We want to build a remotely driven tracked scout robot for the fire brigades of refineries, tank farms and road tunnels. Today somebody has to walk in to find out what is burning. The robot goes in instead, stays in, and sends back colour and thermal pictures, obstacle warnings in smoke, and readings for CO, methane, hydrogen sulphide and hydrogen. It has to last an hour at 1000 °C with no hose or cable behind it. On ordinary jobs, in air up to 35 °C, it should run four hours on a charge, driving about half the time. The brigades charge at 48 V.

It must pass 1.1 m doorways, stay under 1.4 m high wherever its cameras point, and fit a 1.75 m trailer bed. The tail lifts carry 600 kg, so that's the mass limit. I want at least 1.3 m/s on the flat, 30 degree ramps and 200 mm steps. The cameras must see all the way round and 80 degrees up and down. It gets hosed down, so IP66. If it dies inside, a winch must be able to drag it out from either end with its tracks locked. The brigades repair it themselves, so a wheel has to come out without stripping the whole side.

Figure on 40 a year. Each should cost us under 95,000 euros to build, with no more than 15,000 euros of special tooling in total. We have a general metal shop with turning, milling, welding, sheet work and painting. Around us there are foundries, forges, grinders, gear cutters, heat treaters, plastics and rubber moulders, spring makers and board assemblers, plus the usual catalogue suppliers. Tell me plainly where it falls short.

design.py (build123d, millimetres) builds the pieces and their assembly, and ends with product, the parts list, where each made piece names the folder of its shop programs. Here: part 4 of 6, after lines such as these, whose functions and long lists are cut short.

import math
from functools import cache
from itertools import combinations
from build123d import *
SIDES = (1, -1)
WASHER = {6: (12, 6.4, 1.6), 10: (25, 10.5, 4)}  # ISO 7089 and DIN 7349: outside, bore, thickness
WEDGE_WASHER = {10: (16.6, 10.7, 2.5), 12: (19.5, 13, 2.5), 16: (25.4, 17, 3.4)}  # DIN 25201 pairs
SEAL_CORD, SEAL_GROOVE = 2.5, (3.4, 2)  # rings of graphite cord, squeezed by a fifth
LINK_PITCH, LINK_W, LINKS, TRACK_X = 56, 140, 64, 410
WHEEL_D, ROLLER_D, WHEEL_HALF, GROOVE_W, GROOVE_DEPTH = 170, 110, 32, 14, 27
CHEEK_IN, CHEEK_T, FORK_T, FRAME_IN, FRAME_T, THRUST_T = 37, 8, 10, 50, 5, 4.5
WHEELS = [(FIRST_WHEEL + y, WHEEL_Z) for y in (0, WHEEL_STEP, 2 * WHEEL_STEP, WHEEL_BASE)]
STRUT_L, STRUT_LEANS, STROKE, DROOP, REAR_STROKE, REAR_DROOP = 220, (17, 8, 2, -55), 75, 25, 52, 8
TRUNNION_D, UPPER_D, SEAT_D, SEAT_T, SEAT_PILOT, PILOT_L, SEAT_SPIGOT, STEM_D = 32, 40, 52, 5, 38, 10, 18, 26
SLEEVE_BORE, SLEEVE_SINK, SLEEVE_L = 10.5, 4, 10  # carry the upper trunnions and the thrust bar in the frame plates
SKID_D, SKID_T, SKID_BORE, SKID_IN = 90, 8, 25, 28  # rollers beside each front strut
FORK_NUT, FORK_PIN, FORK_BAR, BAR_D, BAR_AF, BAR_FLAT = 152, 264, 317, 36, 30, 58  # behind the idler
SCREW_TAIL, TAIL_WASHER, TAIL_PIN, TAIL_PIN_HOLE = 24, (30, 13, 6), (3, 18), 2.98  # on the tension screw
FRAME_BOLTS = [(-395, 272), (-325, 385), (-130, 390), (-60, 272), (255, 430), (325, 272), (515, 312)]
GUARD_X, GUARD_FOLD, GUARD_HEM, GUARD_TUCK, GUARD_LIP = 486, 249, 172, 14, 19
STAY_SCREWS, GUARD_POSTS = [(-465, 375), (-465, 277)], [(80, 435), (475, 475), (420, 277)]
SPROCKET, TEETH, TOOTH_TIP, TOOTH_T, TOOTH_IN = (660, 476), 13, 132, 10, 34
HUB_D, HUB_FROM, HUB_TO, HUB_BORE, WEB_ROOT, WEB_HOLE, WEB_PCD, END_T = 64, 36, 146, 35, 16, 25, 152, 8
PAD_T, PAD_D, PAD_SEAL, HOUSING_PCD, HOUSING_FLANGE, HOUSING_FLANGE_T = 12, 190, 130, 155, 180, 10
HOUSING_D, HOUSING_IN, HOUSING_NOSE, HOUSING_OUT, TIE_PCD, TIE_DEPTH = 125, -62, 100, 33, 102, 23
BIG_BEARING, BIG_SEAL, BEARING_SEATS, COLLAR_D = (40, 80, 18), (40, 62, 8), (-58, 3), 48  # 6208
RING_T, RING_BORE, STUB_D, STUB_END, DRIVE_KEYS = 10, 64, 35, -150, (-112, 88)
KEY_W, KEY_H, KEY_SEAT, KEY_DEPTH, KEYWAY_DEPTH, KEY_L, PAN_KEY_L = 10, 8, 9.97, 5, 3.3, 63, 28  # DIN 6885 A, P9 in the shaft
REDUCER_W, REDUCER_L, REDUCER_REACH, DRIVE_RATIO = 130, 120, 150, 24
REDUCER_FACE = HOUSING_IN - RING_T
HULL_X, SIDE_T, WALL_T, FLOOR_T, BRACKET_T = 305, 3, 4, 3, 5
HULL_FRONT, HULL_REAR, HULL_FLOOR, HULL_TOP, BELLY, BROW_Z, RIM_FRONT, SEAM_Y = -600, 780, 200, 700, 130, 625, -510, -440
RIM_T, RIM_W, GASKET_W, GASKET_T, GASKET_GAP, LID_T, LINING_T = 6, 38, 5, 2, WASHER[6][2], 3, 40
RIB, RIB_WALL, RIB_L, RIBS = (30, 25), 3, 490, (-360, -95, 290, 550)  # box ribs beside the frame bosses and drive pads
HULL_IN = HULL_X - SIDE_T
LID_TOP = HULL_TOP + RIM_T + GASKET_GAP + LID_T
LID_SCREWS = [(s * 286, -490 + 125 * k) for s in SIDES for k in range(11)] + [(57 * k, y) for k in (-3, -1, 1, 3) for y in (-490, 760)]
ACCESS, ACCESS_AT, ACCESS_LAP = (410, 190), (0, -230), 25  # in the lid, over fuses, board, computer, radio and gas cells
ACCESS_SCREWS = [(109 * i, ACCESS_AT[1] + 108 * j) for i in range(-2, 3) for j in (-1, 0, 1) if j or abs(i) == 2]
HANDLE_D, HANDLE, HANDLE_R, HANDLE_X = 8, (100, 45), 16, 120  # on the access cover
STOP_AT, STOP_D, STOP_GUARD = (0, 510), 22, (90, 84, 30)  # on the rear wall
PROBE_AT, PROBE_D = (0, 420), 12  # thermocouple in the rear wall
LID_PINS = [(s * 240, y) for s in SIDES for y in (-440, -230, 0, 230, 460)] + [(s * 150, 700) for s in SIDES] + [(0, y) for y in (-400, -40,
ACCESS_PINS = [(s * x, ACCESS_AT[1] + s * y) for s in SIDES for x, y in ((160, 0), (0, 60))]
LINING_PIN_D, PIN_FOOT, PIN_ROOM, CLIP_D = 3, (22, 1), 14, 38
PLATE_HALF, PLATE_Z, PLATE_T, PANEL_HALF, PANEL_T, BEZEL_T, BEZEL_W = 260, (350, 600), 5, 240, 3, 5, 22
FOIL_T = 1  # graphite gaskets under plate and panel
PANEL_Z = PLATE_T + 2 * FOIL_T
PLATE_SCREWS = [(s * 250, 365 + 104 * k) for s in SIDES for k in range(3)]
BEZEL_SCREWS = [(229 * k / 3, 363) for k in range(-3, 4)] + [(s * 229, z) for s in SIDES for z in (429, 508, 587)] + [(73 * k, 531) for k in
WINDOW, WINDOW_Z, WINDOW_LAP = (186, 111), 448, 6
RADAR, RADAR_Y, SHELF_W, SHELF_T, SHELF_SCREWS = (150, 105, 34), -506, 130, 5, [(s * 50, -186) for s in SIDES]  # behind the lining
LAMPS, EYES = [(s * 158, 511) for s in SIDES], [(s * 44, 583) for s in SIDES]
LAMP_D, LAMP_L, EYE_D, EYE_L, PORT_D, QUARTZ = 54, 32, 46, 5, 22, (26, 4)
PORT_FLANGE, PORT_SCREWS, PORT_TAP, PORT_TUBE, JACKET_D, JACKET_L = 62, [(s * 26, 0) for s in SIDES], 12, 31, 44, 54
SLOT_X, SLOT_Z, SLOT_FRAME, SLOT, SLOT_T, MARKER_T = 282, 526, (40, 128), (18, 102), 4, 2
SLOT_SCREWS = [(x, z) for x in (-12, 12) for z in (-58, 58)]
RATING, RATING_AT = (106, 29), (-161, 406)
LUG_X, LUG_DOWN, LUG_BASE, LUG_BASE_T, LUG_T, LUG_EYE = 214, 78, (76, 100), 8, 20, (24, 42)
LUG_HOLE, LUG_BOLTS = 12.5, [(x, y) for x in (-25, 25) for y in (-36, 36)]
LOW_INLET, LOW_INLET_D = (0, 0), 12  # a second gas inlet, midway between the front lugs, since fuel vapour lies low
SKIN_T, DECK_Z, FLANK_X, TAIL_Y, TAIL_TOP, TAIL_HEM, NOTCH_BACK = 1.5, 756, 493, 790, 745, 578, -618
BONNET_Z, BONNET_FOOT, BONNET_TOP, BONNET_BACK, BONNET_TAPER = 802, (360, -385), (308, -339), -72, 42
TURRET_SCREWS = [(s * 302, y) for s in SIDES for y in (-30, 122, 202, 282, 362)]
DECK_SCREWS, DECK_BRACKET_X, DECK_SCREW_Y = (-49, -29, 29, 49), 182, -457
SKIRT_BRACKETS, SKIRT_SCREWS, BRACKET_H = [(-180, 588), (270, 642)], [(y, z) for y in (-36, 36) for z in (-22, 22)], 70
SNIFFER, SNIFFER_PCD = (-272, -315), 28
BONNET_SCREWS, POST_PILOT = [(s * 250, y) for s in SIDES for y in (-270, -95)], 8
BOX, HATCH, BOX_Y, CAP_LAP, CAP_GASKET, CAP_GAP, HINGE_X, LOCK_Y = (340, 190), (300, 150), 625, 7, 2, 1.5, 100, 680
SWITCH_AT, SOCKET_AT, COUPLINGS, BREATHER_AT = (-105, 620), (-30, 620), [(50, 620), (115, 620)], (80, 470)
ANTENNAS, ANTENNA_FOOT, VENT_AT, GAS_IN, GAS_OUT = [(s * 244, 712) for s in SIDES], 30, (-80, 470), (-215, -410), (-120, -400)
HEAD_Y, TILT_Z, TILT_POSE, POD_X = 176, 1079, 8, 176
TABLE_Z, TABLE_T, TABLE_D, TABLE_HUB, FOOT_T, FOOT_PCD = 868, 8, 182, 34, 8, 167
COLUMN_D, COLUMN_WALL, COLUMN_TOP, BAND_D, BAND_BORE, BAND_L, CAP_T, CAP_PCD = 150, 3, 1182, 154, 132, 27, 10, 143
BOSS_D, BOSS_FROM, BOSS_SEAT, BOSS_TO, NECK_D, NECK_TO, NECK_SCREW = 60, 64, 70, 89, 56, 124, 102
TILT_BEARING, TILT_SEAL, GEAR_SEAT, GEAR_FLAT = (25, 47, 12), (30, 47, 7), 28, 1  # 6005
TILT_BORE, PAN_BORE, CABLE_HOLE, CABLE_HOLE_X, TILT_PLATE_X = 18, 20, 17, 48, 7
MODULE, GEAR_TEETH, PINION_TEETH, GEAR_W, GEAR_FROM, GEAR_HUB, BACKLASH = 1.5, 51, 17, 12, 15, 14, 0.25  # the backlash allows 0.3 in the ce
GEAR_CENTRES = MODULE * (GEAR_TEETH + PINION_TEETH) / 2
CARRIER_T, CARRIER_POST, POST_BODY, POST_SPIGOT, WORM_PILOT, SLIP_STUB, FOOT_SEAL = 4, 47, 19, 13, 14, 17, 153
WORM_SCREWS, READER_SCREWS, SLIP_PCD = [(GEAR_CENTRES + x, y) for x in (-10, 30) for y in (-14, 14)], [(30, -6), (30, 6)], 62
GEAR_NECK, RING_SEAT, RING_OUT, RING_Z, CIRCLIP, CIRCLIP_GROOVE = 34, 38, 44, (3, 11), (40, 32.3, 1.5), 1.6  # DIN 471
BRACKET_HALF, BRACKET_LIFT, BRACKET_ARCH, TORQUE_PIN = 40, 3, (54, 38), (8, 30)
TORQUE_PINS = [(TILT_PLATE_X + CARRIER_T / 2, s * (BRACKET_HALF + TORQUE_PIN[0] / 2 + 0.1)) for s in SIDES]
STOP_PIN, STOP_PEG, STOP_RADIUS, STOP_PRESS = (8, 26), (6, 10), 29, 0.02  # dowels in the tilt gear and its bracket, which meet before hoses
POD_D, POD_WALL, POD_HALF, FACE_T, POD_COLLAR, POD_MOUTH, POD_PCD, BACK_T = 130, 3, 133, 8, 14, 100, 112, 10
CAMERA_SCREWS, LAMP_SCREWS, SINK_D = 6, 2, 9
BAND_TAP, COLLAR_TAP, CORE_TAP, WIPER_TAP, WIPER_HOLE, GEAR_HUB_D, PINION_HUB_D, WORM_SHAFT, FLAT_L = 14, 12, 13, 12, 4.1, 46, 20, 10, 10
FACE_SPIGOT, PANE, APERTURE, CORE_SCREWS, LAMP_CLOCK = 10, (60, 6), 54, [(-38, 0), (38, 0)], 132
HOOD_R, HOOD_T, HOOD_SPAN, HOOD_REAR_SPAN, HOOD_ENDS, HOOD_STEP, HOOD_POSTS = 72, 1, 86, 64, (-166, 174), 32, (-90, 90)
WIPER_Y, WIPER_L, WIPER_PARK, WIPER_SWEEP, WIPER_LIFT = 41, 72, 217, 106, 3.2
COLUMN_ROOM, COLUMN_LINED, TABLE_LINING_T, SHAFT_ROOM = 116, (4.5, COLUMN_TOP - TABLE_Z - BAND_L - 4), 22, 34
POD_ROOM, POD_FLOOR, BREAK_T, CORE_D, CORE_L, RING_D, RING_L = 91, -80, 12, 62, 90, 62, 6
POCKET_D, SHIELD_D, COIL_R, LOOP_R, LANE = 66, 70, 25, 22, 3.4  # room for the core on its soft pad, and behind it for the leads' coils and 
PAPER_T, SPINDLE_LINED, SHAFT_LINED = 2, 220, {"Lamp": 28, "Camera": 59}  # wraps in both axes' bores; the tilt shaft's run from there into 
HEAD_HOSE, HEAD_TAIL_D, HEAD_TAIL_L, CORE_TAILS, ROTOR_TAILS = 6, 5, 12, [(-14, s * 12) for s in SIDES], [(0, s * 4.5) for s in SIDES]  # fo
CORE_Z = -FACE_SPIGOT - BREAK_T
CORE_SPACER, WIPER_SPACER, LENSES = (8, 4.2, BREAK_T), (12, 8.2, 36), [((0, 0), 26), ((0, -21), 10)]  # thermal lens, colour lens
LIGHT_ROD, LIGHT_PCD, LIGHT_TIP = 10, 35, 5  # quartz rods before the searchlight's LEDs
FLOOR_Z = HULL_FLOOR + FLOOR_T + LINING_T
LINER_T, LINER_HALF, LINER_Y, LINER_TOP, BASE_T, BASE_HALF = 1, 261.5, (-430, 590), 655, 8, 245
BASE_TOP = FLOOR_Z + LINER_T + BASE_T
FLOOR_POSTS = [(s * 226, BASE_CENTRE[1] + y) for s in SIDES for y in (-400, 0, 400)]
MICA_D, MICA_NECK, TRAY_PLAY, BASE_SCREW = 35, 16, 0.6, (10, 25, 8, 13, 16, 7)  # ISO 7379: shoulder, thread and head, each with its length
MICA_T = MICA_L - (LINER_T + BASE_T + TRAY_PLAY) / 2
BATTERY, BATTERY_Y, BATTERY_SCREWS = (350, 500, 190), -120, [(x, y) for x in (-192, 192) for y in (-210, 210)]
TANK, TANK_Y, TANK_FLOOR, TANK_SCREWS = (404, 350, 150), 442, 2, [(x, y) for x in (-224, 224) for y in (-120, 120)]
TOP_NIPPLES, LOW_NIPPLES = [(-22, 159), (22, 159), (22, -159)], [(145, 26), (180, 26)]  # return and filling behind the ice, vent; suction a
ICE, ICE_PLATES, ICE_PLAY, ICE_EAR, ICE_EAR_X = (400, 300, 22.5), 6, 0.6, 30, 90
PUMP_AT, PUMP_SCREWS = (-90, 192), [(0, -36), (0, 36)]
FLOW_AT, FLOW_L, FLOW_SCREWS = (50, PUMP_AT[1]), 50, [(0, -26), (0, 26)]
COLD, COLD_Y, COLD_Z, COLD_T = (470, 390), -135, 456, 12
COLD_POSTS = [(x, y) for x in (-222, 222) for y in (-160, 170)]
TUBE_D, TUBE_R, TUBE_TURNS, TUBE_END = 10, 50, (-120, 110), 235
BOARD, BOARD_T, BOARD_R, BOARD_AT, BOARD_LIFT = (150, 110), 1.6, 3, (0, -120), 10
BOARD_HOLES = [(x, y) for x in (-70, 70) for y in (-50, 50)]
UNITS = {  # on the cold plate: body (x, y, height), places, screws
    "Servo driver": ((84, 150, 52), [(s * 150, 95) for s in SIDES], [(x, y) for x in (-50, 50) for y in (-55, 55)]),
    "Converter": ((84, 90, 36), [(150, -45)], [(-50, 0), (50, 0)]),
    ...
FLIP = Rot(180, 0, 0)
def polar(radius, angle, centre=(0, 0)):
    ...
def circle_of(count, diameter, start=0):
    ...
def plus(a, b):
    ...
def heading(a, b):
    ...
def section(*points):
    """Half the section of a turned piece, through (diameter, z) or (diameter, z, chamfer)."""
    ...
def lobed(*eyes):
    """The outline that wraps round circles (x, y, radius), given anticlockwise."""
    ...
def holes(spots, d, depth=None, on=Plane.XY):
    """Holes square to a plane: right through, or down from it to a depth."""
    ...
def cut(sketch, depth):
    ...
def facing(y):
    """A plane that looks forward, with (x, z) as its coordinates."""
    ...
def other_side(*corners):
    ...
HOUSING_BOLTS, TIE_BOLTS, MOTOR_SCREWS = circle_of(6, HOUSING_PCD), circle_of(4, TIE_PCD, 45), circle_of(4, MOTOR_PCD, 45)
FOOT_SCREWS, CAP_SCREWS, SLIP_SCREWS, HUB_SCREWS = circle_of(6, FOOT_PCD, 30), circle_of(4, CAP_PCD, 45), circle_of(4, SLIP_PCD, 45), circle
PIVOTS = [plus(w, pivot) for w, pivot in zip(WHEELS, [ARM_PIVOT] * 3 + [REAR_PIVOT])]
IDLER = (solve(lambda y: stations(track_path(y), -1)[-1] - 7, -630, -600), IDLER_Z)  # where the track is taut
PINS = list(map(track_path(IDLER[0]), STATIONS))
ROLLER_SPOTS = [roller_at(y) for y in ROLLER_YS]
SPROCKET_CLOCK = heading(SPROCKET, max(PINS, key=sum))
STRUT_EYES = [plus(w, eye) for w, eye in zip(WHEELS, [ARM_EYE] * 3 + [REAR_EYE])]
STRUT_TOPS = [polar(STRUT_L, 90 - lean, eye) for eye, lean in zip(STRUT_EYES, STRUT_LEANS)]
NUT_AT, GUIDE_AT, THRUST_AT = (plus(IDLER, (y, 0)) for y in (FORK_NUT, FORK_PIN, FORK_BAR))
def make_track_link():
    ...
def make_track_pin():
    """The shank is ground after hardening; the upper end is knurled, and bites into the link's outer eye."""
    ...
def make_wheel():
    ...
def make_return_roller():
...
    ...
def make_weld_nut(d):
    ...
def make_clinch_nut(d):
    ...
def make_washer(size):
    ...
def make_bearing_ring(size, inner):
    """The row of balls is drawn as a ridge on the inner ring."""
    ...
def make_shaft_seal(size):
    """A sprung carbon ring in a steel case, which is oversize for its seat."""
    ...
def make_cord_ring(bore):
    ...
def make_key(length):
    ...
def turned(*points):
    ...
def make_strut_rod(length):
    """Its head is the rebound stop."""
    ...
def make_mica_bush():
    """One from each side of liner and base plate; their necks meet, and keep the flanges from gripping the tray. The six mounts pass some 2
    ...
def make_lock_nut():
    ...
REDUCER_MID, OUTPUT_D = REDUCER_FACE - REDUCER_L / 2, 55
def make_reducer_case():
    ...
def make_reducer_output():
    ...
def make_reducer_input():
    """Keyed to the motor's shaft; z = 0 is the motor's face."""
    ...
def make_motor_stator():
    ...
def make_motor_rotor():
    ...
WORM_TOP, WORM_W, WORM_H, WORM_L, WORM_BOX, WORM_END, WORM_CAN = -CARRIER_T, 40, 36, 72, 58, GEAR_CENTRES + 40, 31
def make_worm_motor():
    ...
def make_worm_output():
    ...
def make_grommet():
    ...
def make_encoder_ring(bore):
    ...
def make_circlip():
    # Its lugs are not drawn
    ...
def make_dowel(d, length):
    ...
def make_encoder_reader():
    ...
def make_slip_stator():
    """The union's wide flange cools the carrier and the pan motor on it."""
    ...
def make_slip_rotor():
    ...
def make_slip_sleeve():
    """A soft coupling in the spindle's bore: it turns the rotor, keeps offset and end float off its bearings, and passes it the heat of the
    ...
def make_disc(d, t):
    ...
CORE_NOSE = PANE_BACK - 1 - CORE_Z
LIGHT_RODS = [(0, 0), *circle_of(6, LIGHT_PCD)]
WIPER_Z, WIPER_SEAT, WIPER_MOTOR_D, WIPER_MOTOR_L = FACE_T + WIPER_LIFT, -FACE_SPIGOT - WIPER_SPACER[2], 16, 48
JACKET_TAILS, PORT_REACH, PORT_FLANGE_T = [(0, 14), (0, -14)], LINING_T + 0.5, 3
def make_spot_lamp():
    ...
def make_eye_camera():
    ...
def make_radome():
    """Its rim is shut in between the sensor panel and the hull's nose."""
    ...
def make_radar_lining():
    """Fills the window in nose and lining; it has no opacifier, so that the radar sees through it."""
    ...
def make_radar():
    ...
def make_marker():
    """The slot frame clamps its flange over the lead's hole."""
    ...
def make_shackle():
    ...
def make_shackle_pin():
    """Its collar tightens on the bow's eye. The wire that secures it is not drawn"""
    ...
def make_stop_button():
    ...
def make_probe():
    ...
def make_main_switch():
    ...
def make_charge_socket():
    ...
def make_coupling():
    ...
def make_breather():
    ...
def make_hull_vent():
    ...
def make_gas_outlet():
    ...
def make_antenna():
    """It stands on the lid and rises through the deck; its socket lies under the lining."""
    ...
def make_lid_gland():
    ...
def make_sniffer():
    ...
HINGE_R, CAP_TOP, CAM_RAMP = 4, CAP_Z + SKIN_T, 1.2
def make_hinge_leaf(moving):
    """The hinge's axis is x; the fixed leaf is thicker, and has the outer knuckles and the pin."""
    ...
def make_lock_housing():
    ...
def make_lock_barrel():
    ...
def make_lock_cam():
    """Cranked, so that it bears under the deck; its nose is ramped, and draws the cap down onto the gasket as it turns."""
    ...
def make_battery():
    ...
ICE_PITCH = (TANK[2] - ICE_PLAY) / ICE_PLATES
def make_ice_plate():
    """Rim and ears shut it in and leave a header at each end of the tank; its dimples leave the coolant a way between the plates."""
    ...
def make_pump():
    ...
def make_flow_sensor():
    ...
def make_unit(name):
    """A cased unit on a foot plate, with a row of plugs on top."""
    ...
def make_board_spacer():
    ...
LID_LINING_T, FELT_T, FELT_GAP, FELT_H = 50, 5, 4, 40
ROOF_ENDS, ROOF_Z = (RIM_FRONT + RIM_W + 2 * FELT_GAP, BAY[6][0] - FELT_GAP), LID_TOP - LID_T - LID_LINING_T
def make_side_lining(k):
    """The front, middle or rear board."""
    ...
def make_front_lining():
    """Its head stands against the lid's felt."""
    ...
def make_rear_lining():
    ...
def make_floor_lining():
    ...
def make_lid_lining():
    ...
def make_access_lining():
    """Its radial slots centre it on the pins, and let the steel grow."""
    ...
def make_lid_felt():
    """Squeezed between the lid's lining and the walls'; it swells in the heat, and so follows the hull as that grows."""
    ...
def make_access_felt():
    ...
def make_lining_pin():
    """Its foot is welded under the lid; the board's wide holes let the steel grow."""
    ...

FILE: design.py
@cache
def make_column_lining():
    """It covers the bosses' inner ends."""
    with BuildPart() as part:
        add(tube(COLUMN_D - 2 * COLUMN_WALL - 0.4, COLUMN_ROOM, COLUMN_LINED[1] - COLUMN_LINED[0], COLUMN_LINED[0]))
        holes([(0, TILT_Z - TABLE_Z)], SHAFT_ROOM, on=Plane.YZ)
        for s in SIDES:
            holes([(0, 0)], BOSS_D + 1, COLUMN_D / 2 - BOSS_FROM + 0.5, Plane((s * COLUMN_D / 2, 0, TILT_Z - TABLE_Z), z_dir=(s, 0, 0)))
    return part.part


@cache
def make_cap_lining():
    return turned((0, -20), (COLUMN_ROOM - 3, -20), (COLUMN_ROOM - 3, 0), (BAND_BORE - 0.4, 0), (BAND_BORE - 0.4, BAND_L + 3.8 - FACE_SPIGOT), (0, BAND_L + 3.8 - FACE_SPIGOT))


@cache
def make_table_lining():
    """It covers the turntable and the spindle's nut; the column's lining shuts its rim in."""
    rim, rim_t, bore, nut, spindle = COLUMN_PILOT - 13, COLUMN_LINED[0] - 0.3, PAN_BORE - 2 * PAPER_T, (47, 10), (LOCK_THREAD + 2, 16.5)
    with BuildPart() as part:
        revolve(section((nut[0], 0), (rim, 0, 0.5), (rim, rim_t), (COLUMN_ROOM - 1, rim_t), (COLUMN_ROOM - 1, TABLE_LINING_T, 2), (bore, TABLE_LINING_T, 2),
                        (bore, spindle[1]), spindle, (spindle[0], nut[1]), nut))
        for x, y in TORQUE_PINS:  # for the pins and the bracket's legs
            cut(lobed((x, math.copysign(BRACKET_ARCH[0] / 2, y), CARRIER_T / 2 + 1.5), (x, y, TORQUE_PIN[0] / 2 + 0.5)), TABLE_LINING_T)
    return part.part


@cache
def make_spindle_lining():
    return tube(PAN_BORE - 0.1, PAN_BORE - 2 * PAPER_T, SPINDLE_LINED, TABLE_TOP + 16 - SPINDLE_LINED)


@cache
def make_shaft_lining(pod):
    """It keeps hoses and leads off the tilt shaft's hot end."""
    return tube(TILT_BORE - 0.1, TILT_BORE - 2 * PAPER_T, NECK_TO + 8 - SHAFT_LINED[pod], SHAFT_LINED[pod])


POD_LINED = (4.2 - POD_HALF, POD_HALF - POD_COLLAR - 0.2)
SHIELD_FRONT, CORE_BACK = POD_HALF + CORE_Z - 11, POD_HALF + CORE_Z - CORE_L
LEAD_WAY, WIPER_WAY = TILT_BORE + 2, WIPER_MOTOR_D + 2


def lead_ways():
    """The way in from the neck, on +x, and the groove for the wiper's motor."""
    holes([(0, 0)], LEAD_WAY, POD_D / 2, Plane.YZ.offset(POD_D / 2))
    extrude(lobed((0, 0, WIPER_WAY / 2), (0, WIPER_Y, WIPER_WAY / 2)), 2 * POD_HALF, mode=Mode.SUBTRACT)


@cache
def make_pod_lining():
    (back, front), step, bore = POD_LINED, POD_HALF + CORE_Z - 0.2, SHIELD_D + 0.4
    with BuildPart() as part:
        revolve(section((0, back), (POD_BORE, back), (POD_BORE, front), (POD_MOUTH, front), (POD_MOUTH, step), (POD_ROOM, step), (POD_ROOM, SHIELD_FRONT), (bore, SHIELD_FRONT, 1),
                        (bore, POD_FLOOR), (0, POD_FLOOR)))
        holes([(0, 0)], NECK_D + 1, POD_D / 2 - POD_X + NECK_TO + 0.5, Plane.YZ.offset(POD_D / 2))
        lead_ways()
    return part.part


@cache
def make_pod_shield():
    """It gathers what passes the lining, and leads it to the core's jacket."""
    with BuildPart() as part:
        add(tube(SHIELD_D, POCKET_D, SHIELD_FRONT - POD_FLOOR, POD_FLOOR))
        holes([(0, 0)], LEAD_WAY, SHIELD_D / 2, Plane.YZ.offset(SHIELD_D / 2))
        cut(facing(SHIELD_D / 2) * lobed((0, 0, WIPER_WAY / 2), (0, POD_HALF, WIPER_WAY / 2)), 10)
    return part.part


@cache
def make_core_pad():
    """Lines the shield. It passes the heat on to the core but yields to it, so that the face alone locates the core."""
    with BuildPart() as part:
        revolve(section((CORE_D - 0.4, CORE_BACK), (POCKET_D, CORE_BACK), (POCKET_D, SHIELD_FRONT), (CORE_D - 0.4, SHIELD_FRONT, 1.5)))
        lead_ways()
    return part.part


def face_lining(openings, front):
    """Its plug fills the room behind the pane, so that the fire sees only the lenses."""
    rim, back, plug = POD_MOUTH - 0.6, -FACE_SPIGOT - 0.2, APERTURE - 2
    with BuildPart() as part:
        revolve(section((0, CORE_Z), (rim, CORE_Z), (rim, back), (plug, back), (plug, front, 0.5), (0, front)))
        holes(CORE_SCREWS, CORE_SPACER[0] + 0.4)
        for spot, d in openings:
            holes([spot], d + 1)
    return part.part


@cache
def make_camera_lining():
    return face_lining([*LENSES, ((0, WIPER_Y), WIPER_SPACER[0])], CORE_Z + CORE_NOSE - 1)


@cache
def make_lamp_lining():
    return face_lining([(spot, LIGHT_ROD) for spot in LIGHT_RODS], CORE_Z + CORE_NOSE - LIGHT_TIP + 2)


# ---------------------------------------------------------------- places
def at(origin, z, x=(1, 0, 0)):
    return Plane(origin, x, z).location


def each(places, spots, z=0, turn=Location()):
    return [place * Pos(*spot, z) * turn for place in places for spot in spots]


def back_to_back(places, z):
    return [place * turn * Pos(0, 0, z) for place in places for turn in (Location(), FLIP)]


def side_by_side(places, z):
    return [place * Pos(0, 0, s * z) for place in places for s in SIDES]


def shifted(places, *offsets):
    return [place * Pos(0, 0, z) for place in places for z in offsets]


HOME, TO_X = Location(), Rot(0, 90, 0)
GEARS = [Plane.YZ.offset(s * TRACK_X).location for s in SIDES]
AXLES, IDLERS, ROLLERS = each(GEARS, WHEELS), each(GEARS, [IDLER]), each(GEARS, ROLLER_SPOTS)
STRUTS = [g * Pos(*eye) * Rot(0, 0, heading(eye, top)) for g in GEARS for eye, top in zip(STRUT_EYES, STRUT_TOPS)]
STRUT_AXES, STRUT_HEADS = [p * TO_X for p in STRUTS], [p * Pos(STRUT_L, 0) for p in STRUTS]
front_six, rear_two = lambda places: places[0:3] + places[4:7], lambda places: places[3::4]
SKIDS = side_by_side(front_six(STRUTS), SKID_IN + SKID_T / 2)
SPRING_SEATS, CUSHION_SEATS = (shifted(STRUT_AXES, TRUNNION_D / 2 + SEAT_T + z) for z in (0, PILOT_L))
SLEEVES = back_to_back(STRUT_HEADS + each(GEARS, [THRUST_AT]), TRUNNION_END - SLEEVE_SINK)
TENSIONERS = [at((s * TRACK_X, *THRUST_AT), (0, -1, 0)) for s in SIDES]
LINK_PLACES = [Pos(s * TRACK_X, *PINS[k]) * Rot(heading(PINS[k], PINS[k - 1]), 0, 0) for s in SIDES for k in range(LINKS)]
DRIVES = [at((s * (HULL_X + PAD_T), *SPROCKET), (s, 0, 0), (0, -1, 0)) for s in SIDES]
SHAFTS = [at((s * (HULL_X + PAD_T), *SPROCKET), (s, 0, 0), (0, *polar(1, SPROCKET_CLOCK))) for s in SIDES]
MOTOR_X, MOTOR_Y = HULL_X + PAD_T + REDUCER_MID, SPROCKET[0] - REDUCER_REACH
MOTORS = [at((s * MOTOR_X, MOTOR_Y, SPROCKET[1]), (0, -1, 0)) for s in SIDES]
PAN = Pos(0, HEAD_Y, PAN_Z)
HOUSINGS, SPINDLES = DRIVES + [PAN], SHAFTS + [PAN]
TABLE = Pos(0, HEAD_Y, TABLE_Z)
HEAD_DRIVES = [PAN * Pos(0, 0, CARRIER_Z), TABLE * TILT_DRIVE.location]
HEAD_GEARS = [drive * Rot(0, 0, angle) for drive, angle in zip(HEAD_DRIVES, (0, TILT_POSE))]
PINIONS = [drive * Pos(GEAR_CENTRES, 0) * Rot(0, 0, -angle * GEAR_TEETH / PINION_TEETH) for drive, angle in zip(HEAD_DRIVES, (0, TILT_POSE))]
TILT_SIDES = [at((0, HEAD_Y, TILT_Z), (s, 0, 0), (0, *polar(1, -90 - TILT_POSE))) for s in SIDES]
GAZE = (0, *polar(1, 180 - TILT_POSE))
PODS = [at((s * POD_X, HEAD_Y, TILT_Z), GAZE) for s in SIDES]
LAMP_FACE, CAMERA_FACE = PODS[0] * Pos(0, 0, POD_HALF) * Rot(0, 0, LAMP_CLOCK), PODS[1] * Pos(0, 0, POD_HALF)
FACES, POD_TUBES = [LAMP_FACE, CAMERA_FACE], [pod * Rot(0, 0, 90 + 90 * s) for pod, s in zip(PODS, SIDES)]
WIPER = CAMERA_FACE * Pos(0, WIPER_Y) * Rot(0, 0, WIPER_PARK)
HOOD_SEATS = [pod * Pos(0, POD_D / 2, z) * Rot(-90, 0, 0) for pod in PODS for z in HOOD_POSTS]
LINED = [Plane.YZ.offset(s * (HULL_IN - LINING_T / 2)).location for s in SIDES]
FRONT = facing(HULL_FRONT).location
PANEL = FRONT * Pos(0, 0, PANEL_Z)
LAMP_PLACES, EYE_PLACES = each([PANEL], LAMPS, PANEL_T), each([FRONT], EYES)
PORT_BACKS = shifted(LAMP_PLACES, LAMP_BACK - PORT_REACH) + shifted(EYE_PLACES, EYE_BACK - PORT_REACH)  # where the units leave the lining
SLOTS = each([FRONT], [(s * SLOT_X, SLOT_Z) for s in SIDES])
RADAR_PLACE = facing(RADAR_Y - SHELF_T).location
LUG_NUTS = each(LUG_PLACES[:2], LUG_BOLTS, -WALL_T, FLIP) + each(LUG_PLACES[2:], LUG_BOLTS, -FLOOR_T, FLIP)
SHACKLES = [at((lug * Pos(0, *LUG_EYE)).position, (0, -1, 0)) for lug in LUG_PLACES]
SKIRT_PLACES = [Pos(0, *spot) * Rot(0, 90 - 90 * s, 0) for s in SIDES for spot in SKIRT_BRACKETS]
LID, BASE, COLD_PLATE = Pos(0, 0, LID_TOP), Pos(0, 0, BASE_TOP), Pos(0, COLD_Y, COLD_Z)
SHELF_TOP, TANK_PLACE = COLD_PLATE * Pos(0, 0, COLD_T), BASE * Pos(0, TANK_Y)
COVER_PLACE = LID * Pos(0, 0, GASKET_GAP)
PIN_PLACES = each([LID], LID_PINS, -LID_T) + each([COVER_PLACE], ACCESS_PINS)
RIB_PLACES = [at((s * (HULL_X + RIB[1] / 2), y, (HULL_FLOOR + HULL_TOP) / 2), (0, 0, 1), (0, 1, 0)) for s in SIDES for y in RIBS]
RIB_PLACES += [at((0, HEAD_Y + s * (PAD_D + RIB[0]) / 2, LID_TOP + RIB[1] / 2), (1, 0, 0), (0, 1, 0)) for s in SIDES]
NIPPLE_PLACES = each([TANK_PLACE], TOP_NIPPLES, TANK_FLOOR + TANK[2] + SKIN_T)
NIPPLE_PLACES += [TANK_PLACE * at((x, -TANK[1] / 2 - SKIN_T, TANK_FLOOR + z), (0, -1, 0)) for x, z in LOW_NIPPLES]
COOLER = HEAD_DRIVES[1] * Pos(0, 0, COOLER_FACE)
SEAL_Z = SEAL_CORD / 2 - SEAL_GROOVE[1]
HINGES = [Pos(s * HINGE_X, HINGE_Y, CAP_TOP + HINGE_R) for s in SIDES]
LOCK = Pos(0, LOCK_Y, CAP_TOP)
STOP, PROBE = (at((x, HULL_REAR, z), (0, 1, 0)) for x, z in (STOP_AT, PROBE_AT))
LOW_GAS = BELLY_SLOPE.location * Pos(*LOW_INLET)
POST_TOPS = each([HOME], FLOOR_POSTS, FLOOR_Z - MICA_T)
HINGE_SPOTS = [(x, HINGE_Y + s * y) for s in SIDES for x, y in HINGE_SCREWS]
SNIFFER_SPOTS = [plus(SNIFFER, p) for p in circle_of(3, SNIFFER_PCD)]
outward = lambda s, x, spot: at((s * x, *spot), (s, 0, 0), (0, 1, 0))
mirrored = lambda s, plane: at((s * plane.origin.X, plane.origin.Y, plane.origin.Z), plane.z_dir)
on_gear = lambda spots, x: [outward(s, TRACK_X + x, p) for s in SIDES for p in spots]  # from the middle of each track
AXLE_ENDS = [on_gear(WHEELS, s * CHEEK_OUT) + on_gear([IDLER], s * (CHEEK_IN + FORK_T)) for s in SIDES]
PIVOT_ENDS = [on_gear(PIVOTS, s * FRAME_OUT) + on_gear(ROLLER_SPOTS, s * FRAME_OUT) for s in SIDES]

SCREWS = {  # standard, thread, length, places
    "Arm bolt": ("DIN6921", 12, 110, AXLE_ENDS[0]),
    "Trunnion bolt": ("DIN6921", 10, 20, back_to_back(STRUTS, CHEEK_OUT + 0.5)),
    "Pivot bolt": ("DIN6921", 12, 130, PIVOT_ENDS[0]),
    "Sleeve bolt": ("DIN6921", 10, 25, shifted(SLEEVES, SLEEVE_L)),
    "Frame bolt": ("ISO4017", 16, 140, [outward(s, TRACK_X + FRAME_OUT + WEDGE_WASHER[16][2], p) for s in SIDES for p in FRAME_BOLTS]),
    "Guard screw": ("ISO4762", 8, 35, [outward(s, GUARD_X + SKIN_T, p) for s in SIDES for p in STAY_SCREWS + GUARD_POSTS]),
    "Lip screw": ("ISO7380", 5, 10, [mirrored(s, plane) for s in SIDES for plane in nose_screws(STAY_X)]),
    "Housing bolt": ("ISO4762", 10, 20, each(HOUSINGS, HOUSING_BOLTS, HOUSING_FLANGE_T)),
    "Reducer screw": ("ISO4762", 10, 150, each(DRIVES, TIE_BOLTS, REDUCER_FACE - REDUCER_L - WEDGE_WASHER[10][2], FLIP)),
    "Motor screw": ("ISO4762", 8, 25, each(MOTORS, MOTOR_SCREWS, 12)),
    "Shaft bolt": ("ISO4017", 12, 30, shifted(SHAFTS, HUB_TO + END_T + WEDGE_WASHER[12][2])),
    "Plate screw": ("ISO7380", 8, 20, each([FRONT], PLATE_SCREWS, FOIL_T + PLATE_T)),
    "Bezel screw": ("ISO7380", 5, 20, each([PANEL], BEZEL_SCREWS, PANEL_T + BEZEL_T)),
    "Slot screw": ("ISO7380", 4, 10, each(SLOTS, SLOT_SCREWS, MARKER_T + SLOT_T)),
    "Port screw": ("ISO4762", 4, 50, each(PORT_BACKS, PORT_SCREWS, -PORT_FLANGE_T, FLIP)),
    "Radar screw": ("ISO4762", 4, 12, each([RADAR_PLACE], RADAR_SCREWS, -SHELF_T, FLIP)),
    "Shelf screw": ("ISO4762", 5, 16, each([SHELF_TOP], SHELF_SCREWS, SHELF_T)),
    "Lug bolt": ("ISO4017", 10, 20, each(LUG_PLACES, LUG_BOLTS, LUG_BASE_T)),
    "Lid screw": ("ISO7380", 6, 12, each([LID], LID_SCREWS)),
    "Access screw": ("ISO7380", 6, 12, each([COVER_PLACE], ACCESS_SCREWS, LID_T)),
    "Skirt screw": ("ISO7380", 5, 8, [outward(s, FLANK_X + SKIN_T, plus(p, q)) for s in SIDES for p in SKIRT_BRACKETS for q in SKIRT_SCREWS]),
    "Deck screw": ("ISO7380", 5, 8, [Pos(s * DECK_BRACKET_X + x, DECK_SCREW_Y, DECK_TOP) for s in SIDES for x in DECK_SCREWS]),
    "Bonnet screw": ("ISO7380", 5, 8, each([HOME], BONNET_SCREWS, BONNET_Z + SKIN_T)),
    "Turret screw": ("ISO7380", 5, 8, each([HOME], TURRET_SCREWS, DECK_TOP + SKIN_T)),
    "Sniffer screw": ("ISO7380", 4, 8, each([HOME], SNIFFER_SPOTS, BONNET_Z + SKIN_T + 2)),
    "Hinge screw": ("ISO7380", 4, 10, each([HOME], HINGE_SPOTS, CAP_TOP + 2)),
    "Cam screw": ("ISO7380", 5, 8, [LOCK * Pos(0, 0, -19) * FLIP]),
    "Carrier screw": ("ISO4762", 10, 80, each(HEAD_DRIVES[:1], TIE_BOLTS, -CARRIER_T - WEDGE_WASHER[10][2], FLIP)),
    "Slip ring screw": ("ISO4762", 4, 8, each(HEAD_DRIVES[:1], SLIP_SCREWS, WORM_TOP - 3, FLIP)),
    "Worm motor screw": ("ISO4762", 4, 10, each(HEAD_DRIVES, WORM_SCREWS)),
    "Reader screw": ("ISO4762", 3, 14, each(HEAD_DRIVES, READER_SCREWS, 10)),
    "Gear screw": ("ISO4026", 6, 10, [gear * Pos(GEAR_SEAT / 2 - GEAR_FLAT + 10, 0, GEAR_SCREW) * TO_X for gear in HEAD_GEARS]),
    "Pinion screw": ("ISO4026", 5, 6, [pinion * Pos(PINION_HUB_D / 2, 0, PINION_SCREW) * TO_X for pinion in PINIONS]),
    "Hub screw": ("ISO4762", 4, 20, each(HEAD_DRIVES[1:], HUB_SCREWS, COOLER_FACE, FLIP)),
    "Foot screw": ("ISO4762", 5, 16, each([TABLE], FOOT_SCREWS, FOOT_T)),
    "Cap screw": ("ISO10642", 4, 20, each([TABLE], CAP_SCREWS, COLUMN_L + CAP_T)),
    "Neck screw": ("ISO4026", 8, 16, [side * Pos(TILT_BEARING[0] / 2 - GEAR_FLAT + 16, 0, NECK_SCREW) * TO_X for side in TILT_SIDES]),

    "Face screw": ("ISO10642", 4, 16, each(FACES[:1], circle_of(LAMP_SCREWS, POD_PCD), FACE_T) + each(FACES[1:], circle_of(CAMERA_SCREWS, POD_PCD), FACE_T)),
    "Core screw": ("ISO4762", 4, 25, each(FACES, CORE_SCREWS, CORE_Z - 4, FLIP)),
    "Hood screw": ("ISO7380", 4, 6, shifted(HOOD_SEATS, HOOD_R + HOOD_T - POD_D / 2)),
    "Battery screw": ("ISO4762", 6, 12, each([BASE * Pos(0, BATTERY_Y)], BATTERY_SCREWS, 5)),
    "Tank screw": ("ISO4762", 6, 8, each([TANK_PLACE], TANK_SCREWS, TANK_FLOOR)),
    "Pump screw": ("ISO4762", 6, 10, each([BASE * Pos(*PUMP_AT)], PUMP_SCREWS, 4) + each([BASE * Pos(*FLOW_AT)], FLOW_SCREWS, 4)),
    "Post foot screw": ("ISO10642", 6, 20, each([BASE], PLATE_POSTS, -BASE_T, FLIP)),
    "Post screw": ("ISO4762", 6, 20, each([SHELF_TOP], COLD_POSTS)),
    "Unit screw": ("ISO4762", 5, 12, each([SHELF_TOP], UNIT_SCREWS, 3)),
    "Board screw": ("ISO4762", 3, 6, each([SHELF_TOP * Pos(*BOARD_AT)], BOARD_HOLES, BOARD_LIFT + BOARD_T)),
}


def placed(places, piece):
    return [place * piece for place in places]


def screws(name):
    return placed(SCREWS[name][3], make_screw(*SCREWS[name][:3]))


def wedge_washers(name):
    size = WEDGE_WASHER[SCREWS[name][1]]
    return placed(shifted(SCREWS[name][3], -size[2]), make_washer(size))


def lid_nuts(d):
    return placed(each([LID], SERVICE_HOLES[d], -LID_T, FLIP), make_nut(d, SERVICE_NUT[d], SERVICE_NUT_H))


def units(name):
    return placed(each([SHELF_TOP], UNITS[name][1]), make_unit(name))


if __name__ == "__main__":
    assembly = Compound(children=[
        *placed([Plane.YZ.offset(x).location for x in (HULL_IN, -HULL_X)], make_hull_side()),  # Hull side
        HOME * make_hull_nose(),  # Hull nose-1
        *placed(each([FRONT], PLATE_SCREWS, -WALL_T, FLIP), make_weld_nut(8)),  # Plate nut
        *placed(LUG_NUTS, make_weld_nut(10)),  # Lug nut
        HOME * make_hull_floor(),  # Hull floor-1
        Pos(0, 0, HULL_TOP) * make_hull_rim(),  # Hull rim-1
        Pos(0, 0, HULL_TOP + RIM_T) * make_lid_gasket(),  # Lid gasket-1
        *placed(each([HOME], LID_SCREWS, HULL_TOP + RIM_T) + each([LID], ACCESS_SCREWS), make_washer(WASHER[6])),  # Gasket stop
        Pos(0, 0, LID_TOP - LID_T) * make_lid(),  # Lid-1
        *lid_nuts(25),  # Switch nut
        *lid_nuts(20),  # Coupling nut
        *lid_nuts(12),  # Gland nut
        *placed(each([LID], ACCESS_SCREWS, -LID_T, FLIP), make_clinch_nut(6)),  # Access nut
        LID * make_access_gasket(),  # Access gasket-1
        COVER_PLACE * make_access_cover(),  # Access cover-1
        COVER_PLACE * make_access_lining(),  # Access lining-1
        COVER_PLACE * Pos(0, 0, -LID_LINING_T) * make_access_felt(),  # Access felt-1
        *placed(PIN_PLACES, make_lining_pin()),  # Lining pin
        *placed(shifted(PIN_PLACES, -LID_LINING_T - 0.5), make_washer((CLIP_D, LINING_PIN_D, 0.5))),  # Lining clip
        *placed(each([COVER_PLACE], [(s * HANDLE_X, ACCESS_AT[1]) for s in SIDES], LID_T, Rot(0, 0, 90)), make_cover_handle()),  # Cover handle
        *placed(RIB_PLACES, make_rib()),  # Rib
        *placed(DRIVES, make_drive_pad()),  # Drive pad
        PAN * make_housing_pad(),  # Housing pad-1
        *placed(shifted(HOUSINGS, SEAL_Z), make_cord_ring(PAD_SEAL)),  # Pad seal
        *placed([outward(s, HULL_X, p) for s in SIDES for p in FRAME_BOLTS], make_frame_boss()),  # Frame boss
        *placed(each([HOME], FLOOR_POSTS, HULL_FLOOR + FLOOR_T), make_floor_post()),  # Floor post
        *placed(SKIRT_PLACES, make_skirt_bracket()),  # Skirt bracket
        *placed(each([LID], [(s * DECK_BRACKET_X, DECK_SCREW_Y) for s in SIDES]), make_deck_bracket()),  # Deck bracket
        *placed([LID * Pos(0, BOX_Y) * Rot(0, 0, turn) for turn in (0, 180)], make_box_wall()),  # Box wall
        *placed(LINED, make_side_lining(0)),  # Front side lining
        *placed(LINED, make_side_lining(1)),  # Middle side lining
        *placed(LINED, make_side_lining(2)),  # Rear side lining
        HOME * make_front_lining(),  # Front lining-1
        HOME * make_rear_lining(),  # Rear lining-1
        HOME * make_floor_lining(),  # Floor lining-1
        Pos(0, 0, LID_TOP - LID_T) * make_lid_lining(),  # Lid lining-1
        Pos(0, 0, ROOF_Z) * make_lid_felt(),  # Lid felt-1
        *placed(POST_TOPS + each([BASE], FLOOR_POSTS, TRAY_PLAY + MICA_T, FLIP), make_mica_bush()),  # Mica bush
        *placed(each([BASE], FLOOR_POSTS, TRAY_PLAY + MICA_T), make_washer(WASHER[10])),  # Base washer
        HOME * make_liner(),  # Liner-1
        BASE * make_base_plate(),  # Base plate-1
        BASE * Pos(0, BATTERY_Y) * make_battery(),  # Battery-1
        TANK_PLACE * make_tank_floor(),  # Tank floor-1
        TANK_PLACE * Pos(0, 0, TANK_FLOOR) * make_tank(),  # Tank-1
        *placed(NIPPLE_PLACES, make_nipple()),  # Nipple
        *placed(shifted([TANK_PLACE], *[TANK_FLOOR + (k + 0.5) * ICE_PITCH for k in range(ICE_PLATES)]), make_ice_plate()),  # Ice plate
        BASE * Pos(*PUMP_AT) * make_pump(),  # Pump-1
        BASE * Pos(*FLOW_AT) * make_flow_sensor(),  # Flow sensor-1
        *placed(each([BASE], PLATE_POSTS), make_plate_post()),  # Plate post
        COLD_PLATE * make_cold_plate(),  # Cold plate-1
        COLD_PLATE * Pos(0, 0, TUBE_D / 2) * make_cooling_tube(),  # Cooling tube-1
        *units("Servo driver"),  # Servo driver
        *units("Converter"),  # Converter
        *units("Computer"),  # Computer
        *units("Radio"),  # Radio
        *units("Gas module"),  # Gas module
        *units("Contactor"),  # Contactor
        *units("Fuse"),  # Fuse
        *units("Sensor module"),  # Sensor module
        *placed(each([SHELF_TOP * Pos(*BOARD_AT)], BOARD_HOLES), make_board_spacer()),  # Board spacer
        SHELF_TOP * Pos(*BOARD_AT, BOARD_LIFT) * make_control_board(),  # Control board-1
        FRONT * make_plate_gasket(),  # Plate gasket-1
        FRONT * Pos(0, 0, FOIL_T) * make_front_plate(),  # Front plate-1
        PANEL * Pos(0, 0, -FOIL_T) * make_panel_gasket(),  # Panel gasket-1
        PANEL * make_sensor_panel(),  # Sensor panel-1
        PANEL * Pos(0, 0, PANEL_T) * make_bezel(),  # Bezel-1
        PANEL * Pos(0, WINDOW_Z) * make_radome(),  # Radome-1
        PANEL * Pos(*RATING_AT, PANEL_T) * make_rating_plate(),  # Rating plate-1
        FRONT * Pos(0, WINDOW_Z) * make_radar_lining(),  # Radar lining-1
        HOME * make_radar_shelf(),  # Radar shelf-1
        RADAR_PLACE * make_radar(),  # Radar-1
        *placed(LAMP_PLACES, make_lamp_barrel()),  # Lamp barrel
        *placed(EYE_PLACES, make_eye_barrel()),  # Eye barrel
        *placed(shifted(LAMP_PLACES, LAMP_L - 3 - QUARTZ[1]) + shifted(EYE_PLACES, EYE_L - 3 - QUARTZ[1]), make_disc(*QUARTZ)),  # Quartz disc
        *placed(LAMP_PLACES, make_spot_lamp()),  # Spot lamp
        EYE_PLACES[0] * make_eye_camera(),  # Colour camera-1
        EYE_PLACES[1] * make_eye_camera(),  # Short-wave imager-1
        *placed(shifted(SLOTS, MARKER_T), make_slot_frame()),  # Slot frame
        *placed(SLOTS, make_marker()),  # Marker lamp
        *placed(LUG_PLACES, make_lug_base()),  # Lug base
        *placed(LUG_PLACES, make_tow_lug()),  # Tow lug
        *placed([place * Rot(0, 90 - 90 * s, 0) for place, s in zip(SHACKLES, SIDES * 2)], make_shackle()),  # Shackle
        *placed([place * Rot(0, -90 * s, 0) for place, s in zip(SHACKLES, SIDES * 2)], make_shackle_pin()),  # Shackle pin
        STOP * make_stop_button(),  # Stop button-1
        STOP * make_stop_guard(),  # Stop guard-1
        PROBE * make_probe(),  # Fire probe-1
        PROBE * FLIP * Pos(0, 0, FLOOR_T) * make_nut(PROBE_D, SERVICE_NUT[PROBE_D], SERVICE_NUT_H),  # Probe nut-1
        LID * Pos(*SWITCH_AT) * make_main_switch(),  # Main switch-1
        LID * Pos(*SOCKET_AT) * make_charge_socket(),  # Charge socket-1
        *placed(each([LID], COUPLINGS), make_coupling()),  # Coolant coupling
        LID * Pos(*BREATHER_AT) * make_breather(),  # Breather-1
        LID * Pos(*VENT_AT) * make_hull_vent(),  # Hull vent-1
        *placed(each([LID], ANTENNAS), make_antenna()),  # Antenna
        *lid_nuts(16),  # Antenna nut
        LID * Pos(*GAS_IN) * make_lid_gland(),  # Lid gland-1
        LID * Pos(*GAS_OUT) * make_gas_outlet(),  # Gas outlet-1
        LOW_GAS * make_gas_outlet(),  # Low gas inlet-1
        LOW_GAS * FLIP * Pos(0, 0, WALL_T) * make_nut(LOW_INLET_D, SERVICE_NUT[LOW_INLET_D], SERVICE_NUT_H),  # Inlet nut-1
        HOME * make_deck(),  # Deck-1
        HOME * make_brow(),  # Brow-1
        HOME * make_left_chin(),  # Left chin-1
        HOME * make_right_chin(),  # Right chin-1
        HOME * make_left_flank(),  # Left flank-1
        HOME * make_right_flank(),  # Right flank-1
        HOME * make_bonnet(),  # Bonnet-1
        *placed(each([HOME], BONNET_SCREWS, DECK_TOP), make_bonnet_post()),  # Bonnet post
        HOME * make_left_turret(),  # Left turret-1
        HOME * make_right_turret(),  # Right turret-1
        CHIN_FACE.location * Pos(0, 0, 0.5) * make_reflector(),  # Reflector-1
        at(*[other_side(tuple(v))[0] for v in (CHIN_FACE.origin, CHIN_FACE.z_dir, CHIN_FACE.x_dir)]) * Pos(0, 0, 0.5) * FLIP * make_reflector(),  # Reflector-2
        Pos(*SNIFFER, BONNET_Z + SKIN_T) * make_sniffer(),  # Gas inlet-1
        Pos(0, 0, CAP_Z) * make_service_cap(),  # Service cap-1
        Pos(0, 0, CAP_Z) * make_cap_gasket(),  # Cap gasket-1
        *placed(each([HOME], TURRET_SCREWS, DECK_Z, FLIP), make_clinch_nut(5)),  # Deck nut
        *placed(each([HOME], HINGE_SPOTS[:4], CAP_Z, FLIP) + each([HOME], HINGE_SPOTS[4:], DECK_Z, FLIP) + each([HOME], SNIFFER_SPOTS, BONNET_Z, FLIP), make_clinch_nut(4)),  # Clinch nut
        *placed(HINGES, make_hinge_leaf(False)),  # Fixed leaf
        *placed(HINGES, make_hinge_leaf(True)),  # Moving leaf
        LOCK * make_lock_housing(),  # Lock housing-1
        LOCK * make_lock_barrel(),  # Lock barrel-1
        LOCK * make_lock_cam(),  # Lock cam-1
        *placed([LOCK * FLIP * Pos(0, 0, SKIN_T), STOP * FLIP * Pos(0, 0, FLOOR_T)], make_nut(22, 27, 4)),  # Lock nut
        *placed(side_by_side(GEARS, FRAME_IN + FRAME_T / 2), make_frame_plate()),  # Frame plate
        *placed(each(GEARS, FRAME_BOLTS), make_frame_spacer()),  # Frame spacer
        *wedge_washers("Frame bolt"),  # Frame washer
        *placed([outward(s, TRACK_X + FRAME_IN, p) * FLIP for s in SIDES for p in STAY_SCREWS + GUARD_POSTS], make_weld_nut(8)),  # Guard nut
        *placed(each(GEARS, PIVOTS), make_pivot_shaft()),  # Pivot shaft
        *placed(side_by_side(front_six(AXLES), CHEEK_IN + CHEEK_T / 2), make_arm_cheek()),  # Arm cheek
        *placed(side_by_side(rear_two(AXLES), CHEEK_IN + CHEEK_T / 2), make_rear_cheek()),  # Rear cheek
        *placed(back_to_back(each(GEARS, PIVOTS), CHEEK_OUT), make_arm_bush()),  # Arm bush
        *placed(AXLES + IDLERS, make_axle()),  # Axle
        *placed(AXLES + IDLERS, make_wheel()),  # Wheel
        *placed(ROLLERS, make_return_roller()),  # Return roller
        *placed(back_to_back(AXLES + IDLERS + ROLLERS, WHEEL_HALF), make_wheel_bush()),  # Wheel bush
        *placed(ROLLERS, make_roller_axle()),  # Roller axle
        *placed(back_to_back(ROLLERS, CHEEK_IN), make_roller_spacer()),  # Roller spacer
        *placed(STRUTS, make_lower_trunnion()),  # Lower trunnion
        *placed(STRUT_HEADS, make_upper_trunnion()),  # Upper trunnion
        *placed(SLEEVES, make_trunnion_sleeve()),  # Trunnion sleeve
        *placed(SKIDS, make_skid_roller()),  # Skid roller
        *placed(front_six(STRUT_AXES), make_spring_post()),  # Spring post
        *placed(rear_two(STRUT_AXES), make_rear_post()),  # Rear post
        *placed(shifted(STRUT_AXES, STRUT_L), make_spring_guide()),  # Spring guide
        *placed(SPRING_SEATS[::4], make_spring("Front spring")),  # Front spring
        *placed(SPRING_SEATS[1:3] + SPRING_SEATS[5:7], make_spring("Spring")),  # Spring
        *placed(rear_two(SPRING_SEATS), make_spring("Rear spring")),  # Rear spring
        *placed(CUSHION_SEATS, make_cushion()),  # Wire cushion
        *placed(shifted(front_six(STRUT_AXES), POST_TOP), make_strut_rod(ROD_L)),  # Strut rod
        *placed(shifted(rear_two(STRUT_AXES), REAR_POST_TOP), make_strut_rod(REAR_ROD_L)),  # Rear rod
        *placed(side_by_side(IDLERS, CHEEK_IN + FORK_T / 2), make_fork_cheek()),  # Fork cheek
        *placed(each(GEARS, [NUT_AT]), make_fork_nut()),  # Fork nut
        *placed(back_to_back(each(GEARS, [GUIDE_AT]), 0), make_fork_pin()),  # Fork pin
        *placed(each(GEARS, [THRUST_AT]), make_thrust_bar()),  # Thrust bar
        *placed(TENSIONERS, make_tension_screw()),  # Tension screw
        *placed(shifted(TENSIONERS, IDLER_SPRING_Z), make_spring("Idler spring")),  # Idler spring
        *placed([place * end for place in TENSIONERS for end in (Pos(0, 0, BAR_AF / 2), Pos(0, 0, SCREW_SEAT) * FLIP)], make_idler_seat()),  # Idler seat
        *placed(shifted(TENSIONERS, TAIL_NUT_Z), make_washer(TAIL_WASHER)),  # Tension washer
        *placed([place * FLIP for place in shifted(TENSIONERS, TAIL_NUT_Z)], make_castle_nut()),  # Tension nut

        *placed(each(TENSIONERS, [(-TAIL_PIN[1] / 2, 0)], TAIL_PIN_Z, TO_X), make_tension_pin()),  # Tension pin
        HOME * make_left_guard(),  # Left guard-1
        HOME * make_right_guard(),  # Right guard-1
        *placed([Pos(s * STAY_X, 0, 0) for s in SIDES], make_guard_stay()),  # Guard stay
        *placed([outward(s, STAY_X + STAY_T / 2, p) for s in SIDES for p in STAY_SCREWS], make_stay_spacer()),  # Stay spacer
        *placed([outward(s, TRACK_X + FRAME_OUT, p) for s in SIDES for p in GUARD_POSTS], make_guard_post()),  # Guard post
        *placed(HOUSINGS, make_bearing_housing()),  # Bearing housing
        *placed(HOUSINGS, make_thermal_ring()),  # Thermal ring
        *placed(HOUSINGS, make_waist_packing()),  # Waist packing
        *placed(each(DRIVES, TIE_BOLTS), make_dowel_sleeve()),  # Dowel sleeve
        *placed(shifted(HOUSINGS, *BEARING_SEATS), make_bearing_ring(BIG_BEARING, False)),  # Main bearing outer
        *placed(shifted(HOUSINGS, *BEARING_SEATS), make_bearing_ring(BIG_BEARING, True)),  # Main bearing inner
        *placed(shifted(HOUSINGS, HOUSING_OUT - BIG_SEAL[2]), make_shaft_seal(BIG_SEAL)),  # Main seal
        *placed(SHAFTS, make_drive_shaft()),  # Drive shaft
        *placed([p * Pos(d / 2 - KEY_DEPTH, 0, z) for p in SHAFTS for d, z in zip((STUB_D, HUB_BORE), DRIVE_KEYS)], make_key(KEY_L)),  # Drive key
        *placed(shifted(SHAFTS, SPROCKET_MID), make_sprocket()),  # Sprocket
        *placed(shifted(SHAFTS, HUB_TO), make_end_washer()),  # End washer
        *wedge_washers("Shaft bolt"),  # Shaft washer
        *wedge_washers("Reducer screw"),  # Reducer washer
        *placed(DRIVES, make_reducer_case()),  # Reducer case
        *placed(SHAFTS, make_reducer_output()),  # Reducer output
        *placed(MOTORS, make_reducer_input()),  # Reducer input
        *placed(MOTORS, make_motor_stator()),  # Motor stator
        *placed(MOTORS, make_motor_rotor()),  # Motor rotor
        *placed(LINK_PLACES, make_track_link()),  # Track link
        *placed([place * Rot(0, math.copysign(90, place.position.X), 0) for place in LINK_PLACES], make_track_pin()),  # Track pin
        PAN * make_pan_spindle(),  # Pan spindle-1
        PAN * Pos(HUB_BORE / 2 - KEY_DEPTH, 0, PAN_KEY_Z) * make_key(PAN_KEY_L),  # Pan key-1
        PAN * make_turntable(),  # Turntable-1
        TABLE * make_lock_nut(),  # Spindle nut-1
        HEAD_DRIVES[0] * make_pan_carrier(),  # Pan carrier-1
        *placed(each(HEAD_DRIVES[:1], TIE_BOLTS), make_carrier_post()),  # Carrier post
        *wedge_washers("Carrier screw"),  # Carrier washer
        HEAD_DRIVES[0] * make_slip_stator(),  # Slip ring stator-1
        HEAD_DRIVES[0] * make_slip_rotor(),  # Slip ring rotor-1
        HEAD_DRIVES[0] * make_slip_sleeve(),  # Slip ring sleeve-1
        HEAD_GEARS[0] * make_head_gear(),  # Head gear-1
        HEAD_GEARS[1] * make_tilt_gear(),  # Tilt gear-1
        HEAD_GEARS[1] * Pos(0, 0, CIRCLIP_Z + 0.05) * make_circlip(),  # Circlip-1
        *placed(PINIONS, make_head_pinion()),  # Head pinion
        *placed(HEAD_DRIVES, make_worm_motor()),  # Worm motor
        *placed(PINIONS, make_worm_output()),  # Worm output
        HEAD_GEARS[0] * make_encoder_ring(GEAR_SEAT),  # Encoder ring-1
        HEAD_GEARS[1] * make_encoder_ring(RING_SEAT),  # Tilt encoder ring-1
        *placed(HEAD_DRIVES, make_encoder_reader()),  # Encoder reader
        HEAD_DRIVES[1] * make_tilt_bracket(),  # Tilt bracket-1
        HEAD_DRIVES[1] * make_tilt_hub(),  # Tilt hub-1
        *placed(each([TABLE], TORQUE_PINS, -TABLE_T), make_dowel(*TORQUE_PIN)),  # Torque pin
        HEAD_GEARS[1] * Pos(*STOP_PIN_AT, GEAR_FROM + GEAR_W - STOP_PIN[1]) * make_dowel(*STOP_PIN),  # Stop pin-1
        *placed(each(HEAD_DRIVES[1:], STOP_PEGS, -CARRIER_T), make_dowel(*STOP_PEG)),  # Stop peg
        TABLE * make_column(),  # Column-1
        TABLE * Pos(0, 0, COLUMN_L) * make_column_band(),  # Column band-1
        TABLE * make_column_foot(),  # Column foot-1
        TABLE * make_column_lining(),  # Column lining-1
        TABLE * Pos(0, 0, COLUMN_LINED[1]) * make_cap_lining(),  # Cap lining-1
        TABLE * make_table_lining(),  # Table lining-1
        PAN * make_spindle_lining(),  # Spindle lining-1
        TILT_SIDES[0] * make_shaft_lining("Lamp"),  # Lamp shaft lining-1
        TILT_SIDES[1] * make_shaft_lining("Camera"),  # Camera shaft lining-1
        COOLER * make_tilt_cold_plate(),  # Tilt cold plate-1
        COOLER * Pos(0, 0, HEAD_TAIL_D / 2) * make_tilt_cooling_tube(),  # Tilt cooling tube-1
        TABLE * Pos(0, 0, SEAL_Z) * make_cord_ring(FOOT_SEAL),  # Foot seal-1
        TABLE * Pos(0, 0, COLUMN_L) * make_column_cap(),  # Column cap-1
        TABLE * Pos(0, 0, COLUMN_L - FACE_SPIGOT / 2) * make_cord_ring(BAND_BORE - 4),  # Cap seal-1
        *placed(TILT_SIDES, make_tilt_boss()),  # Tilt boss
        *placed(shifted(TILT_SIDES, BOSS_SEAT), make_bearing_ring(TILT_BEARING, False)),  # Tilt bearing outer
        *placed(shifted(TILT_SIDES, BOSS_SEAT), make_bearing_ring(TILT_BEARING, True)),  # Tilt bearing inner
        *placed(shifted(TILT_SIDES, BOSS_TO - TILT_SEAL[2]), make_shaft_seal(TILT_SEAL)),  # Tilt seal
        TILT_SIDES[1] * make_tilt_shaft(),  # Tilt shaft-1
        TILT_SIDES[1] * Pos(GEAR_SEAT / 2, 0, CABLE_HOLE_X) * TO_X * make_grommet(),  # Grommet-1
        *placed(TILT_SIDES, make_pod_neck()),  # Pod neck
        *placed(POD_TUBES, make_pod_tube()),  # Pod tube
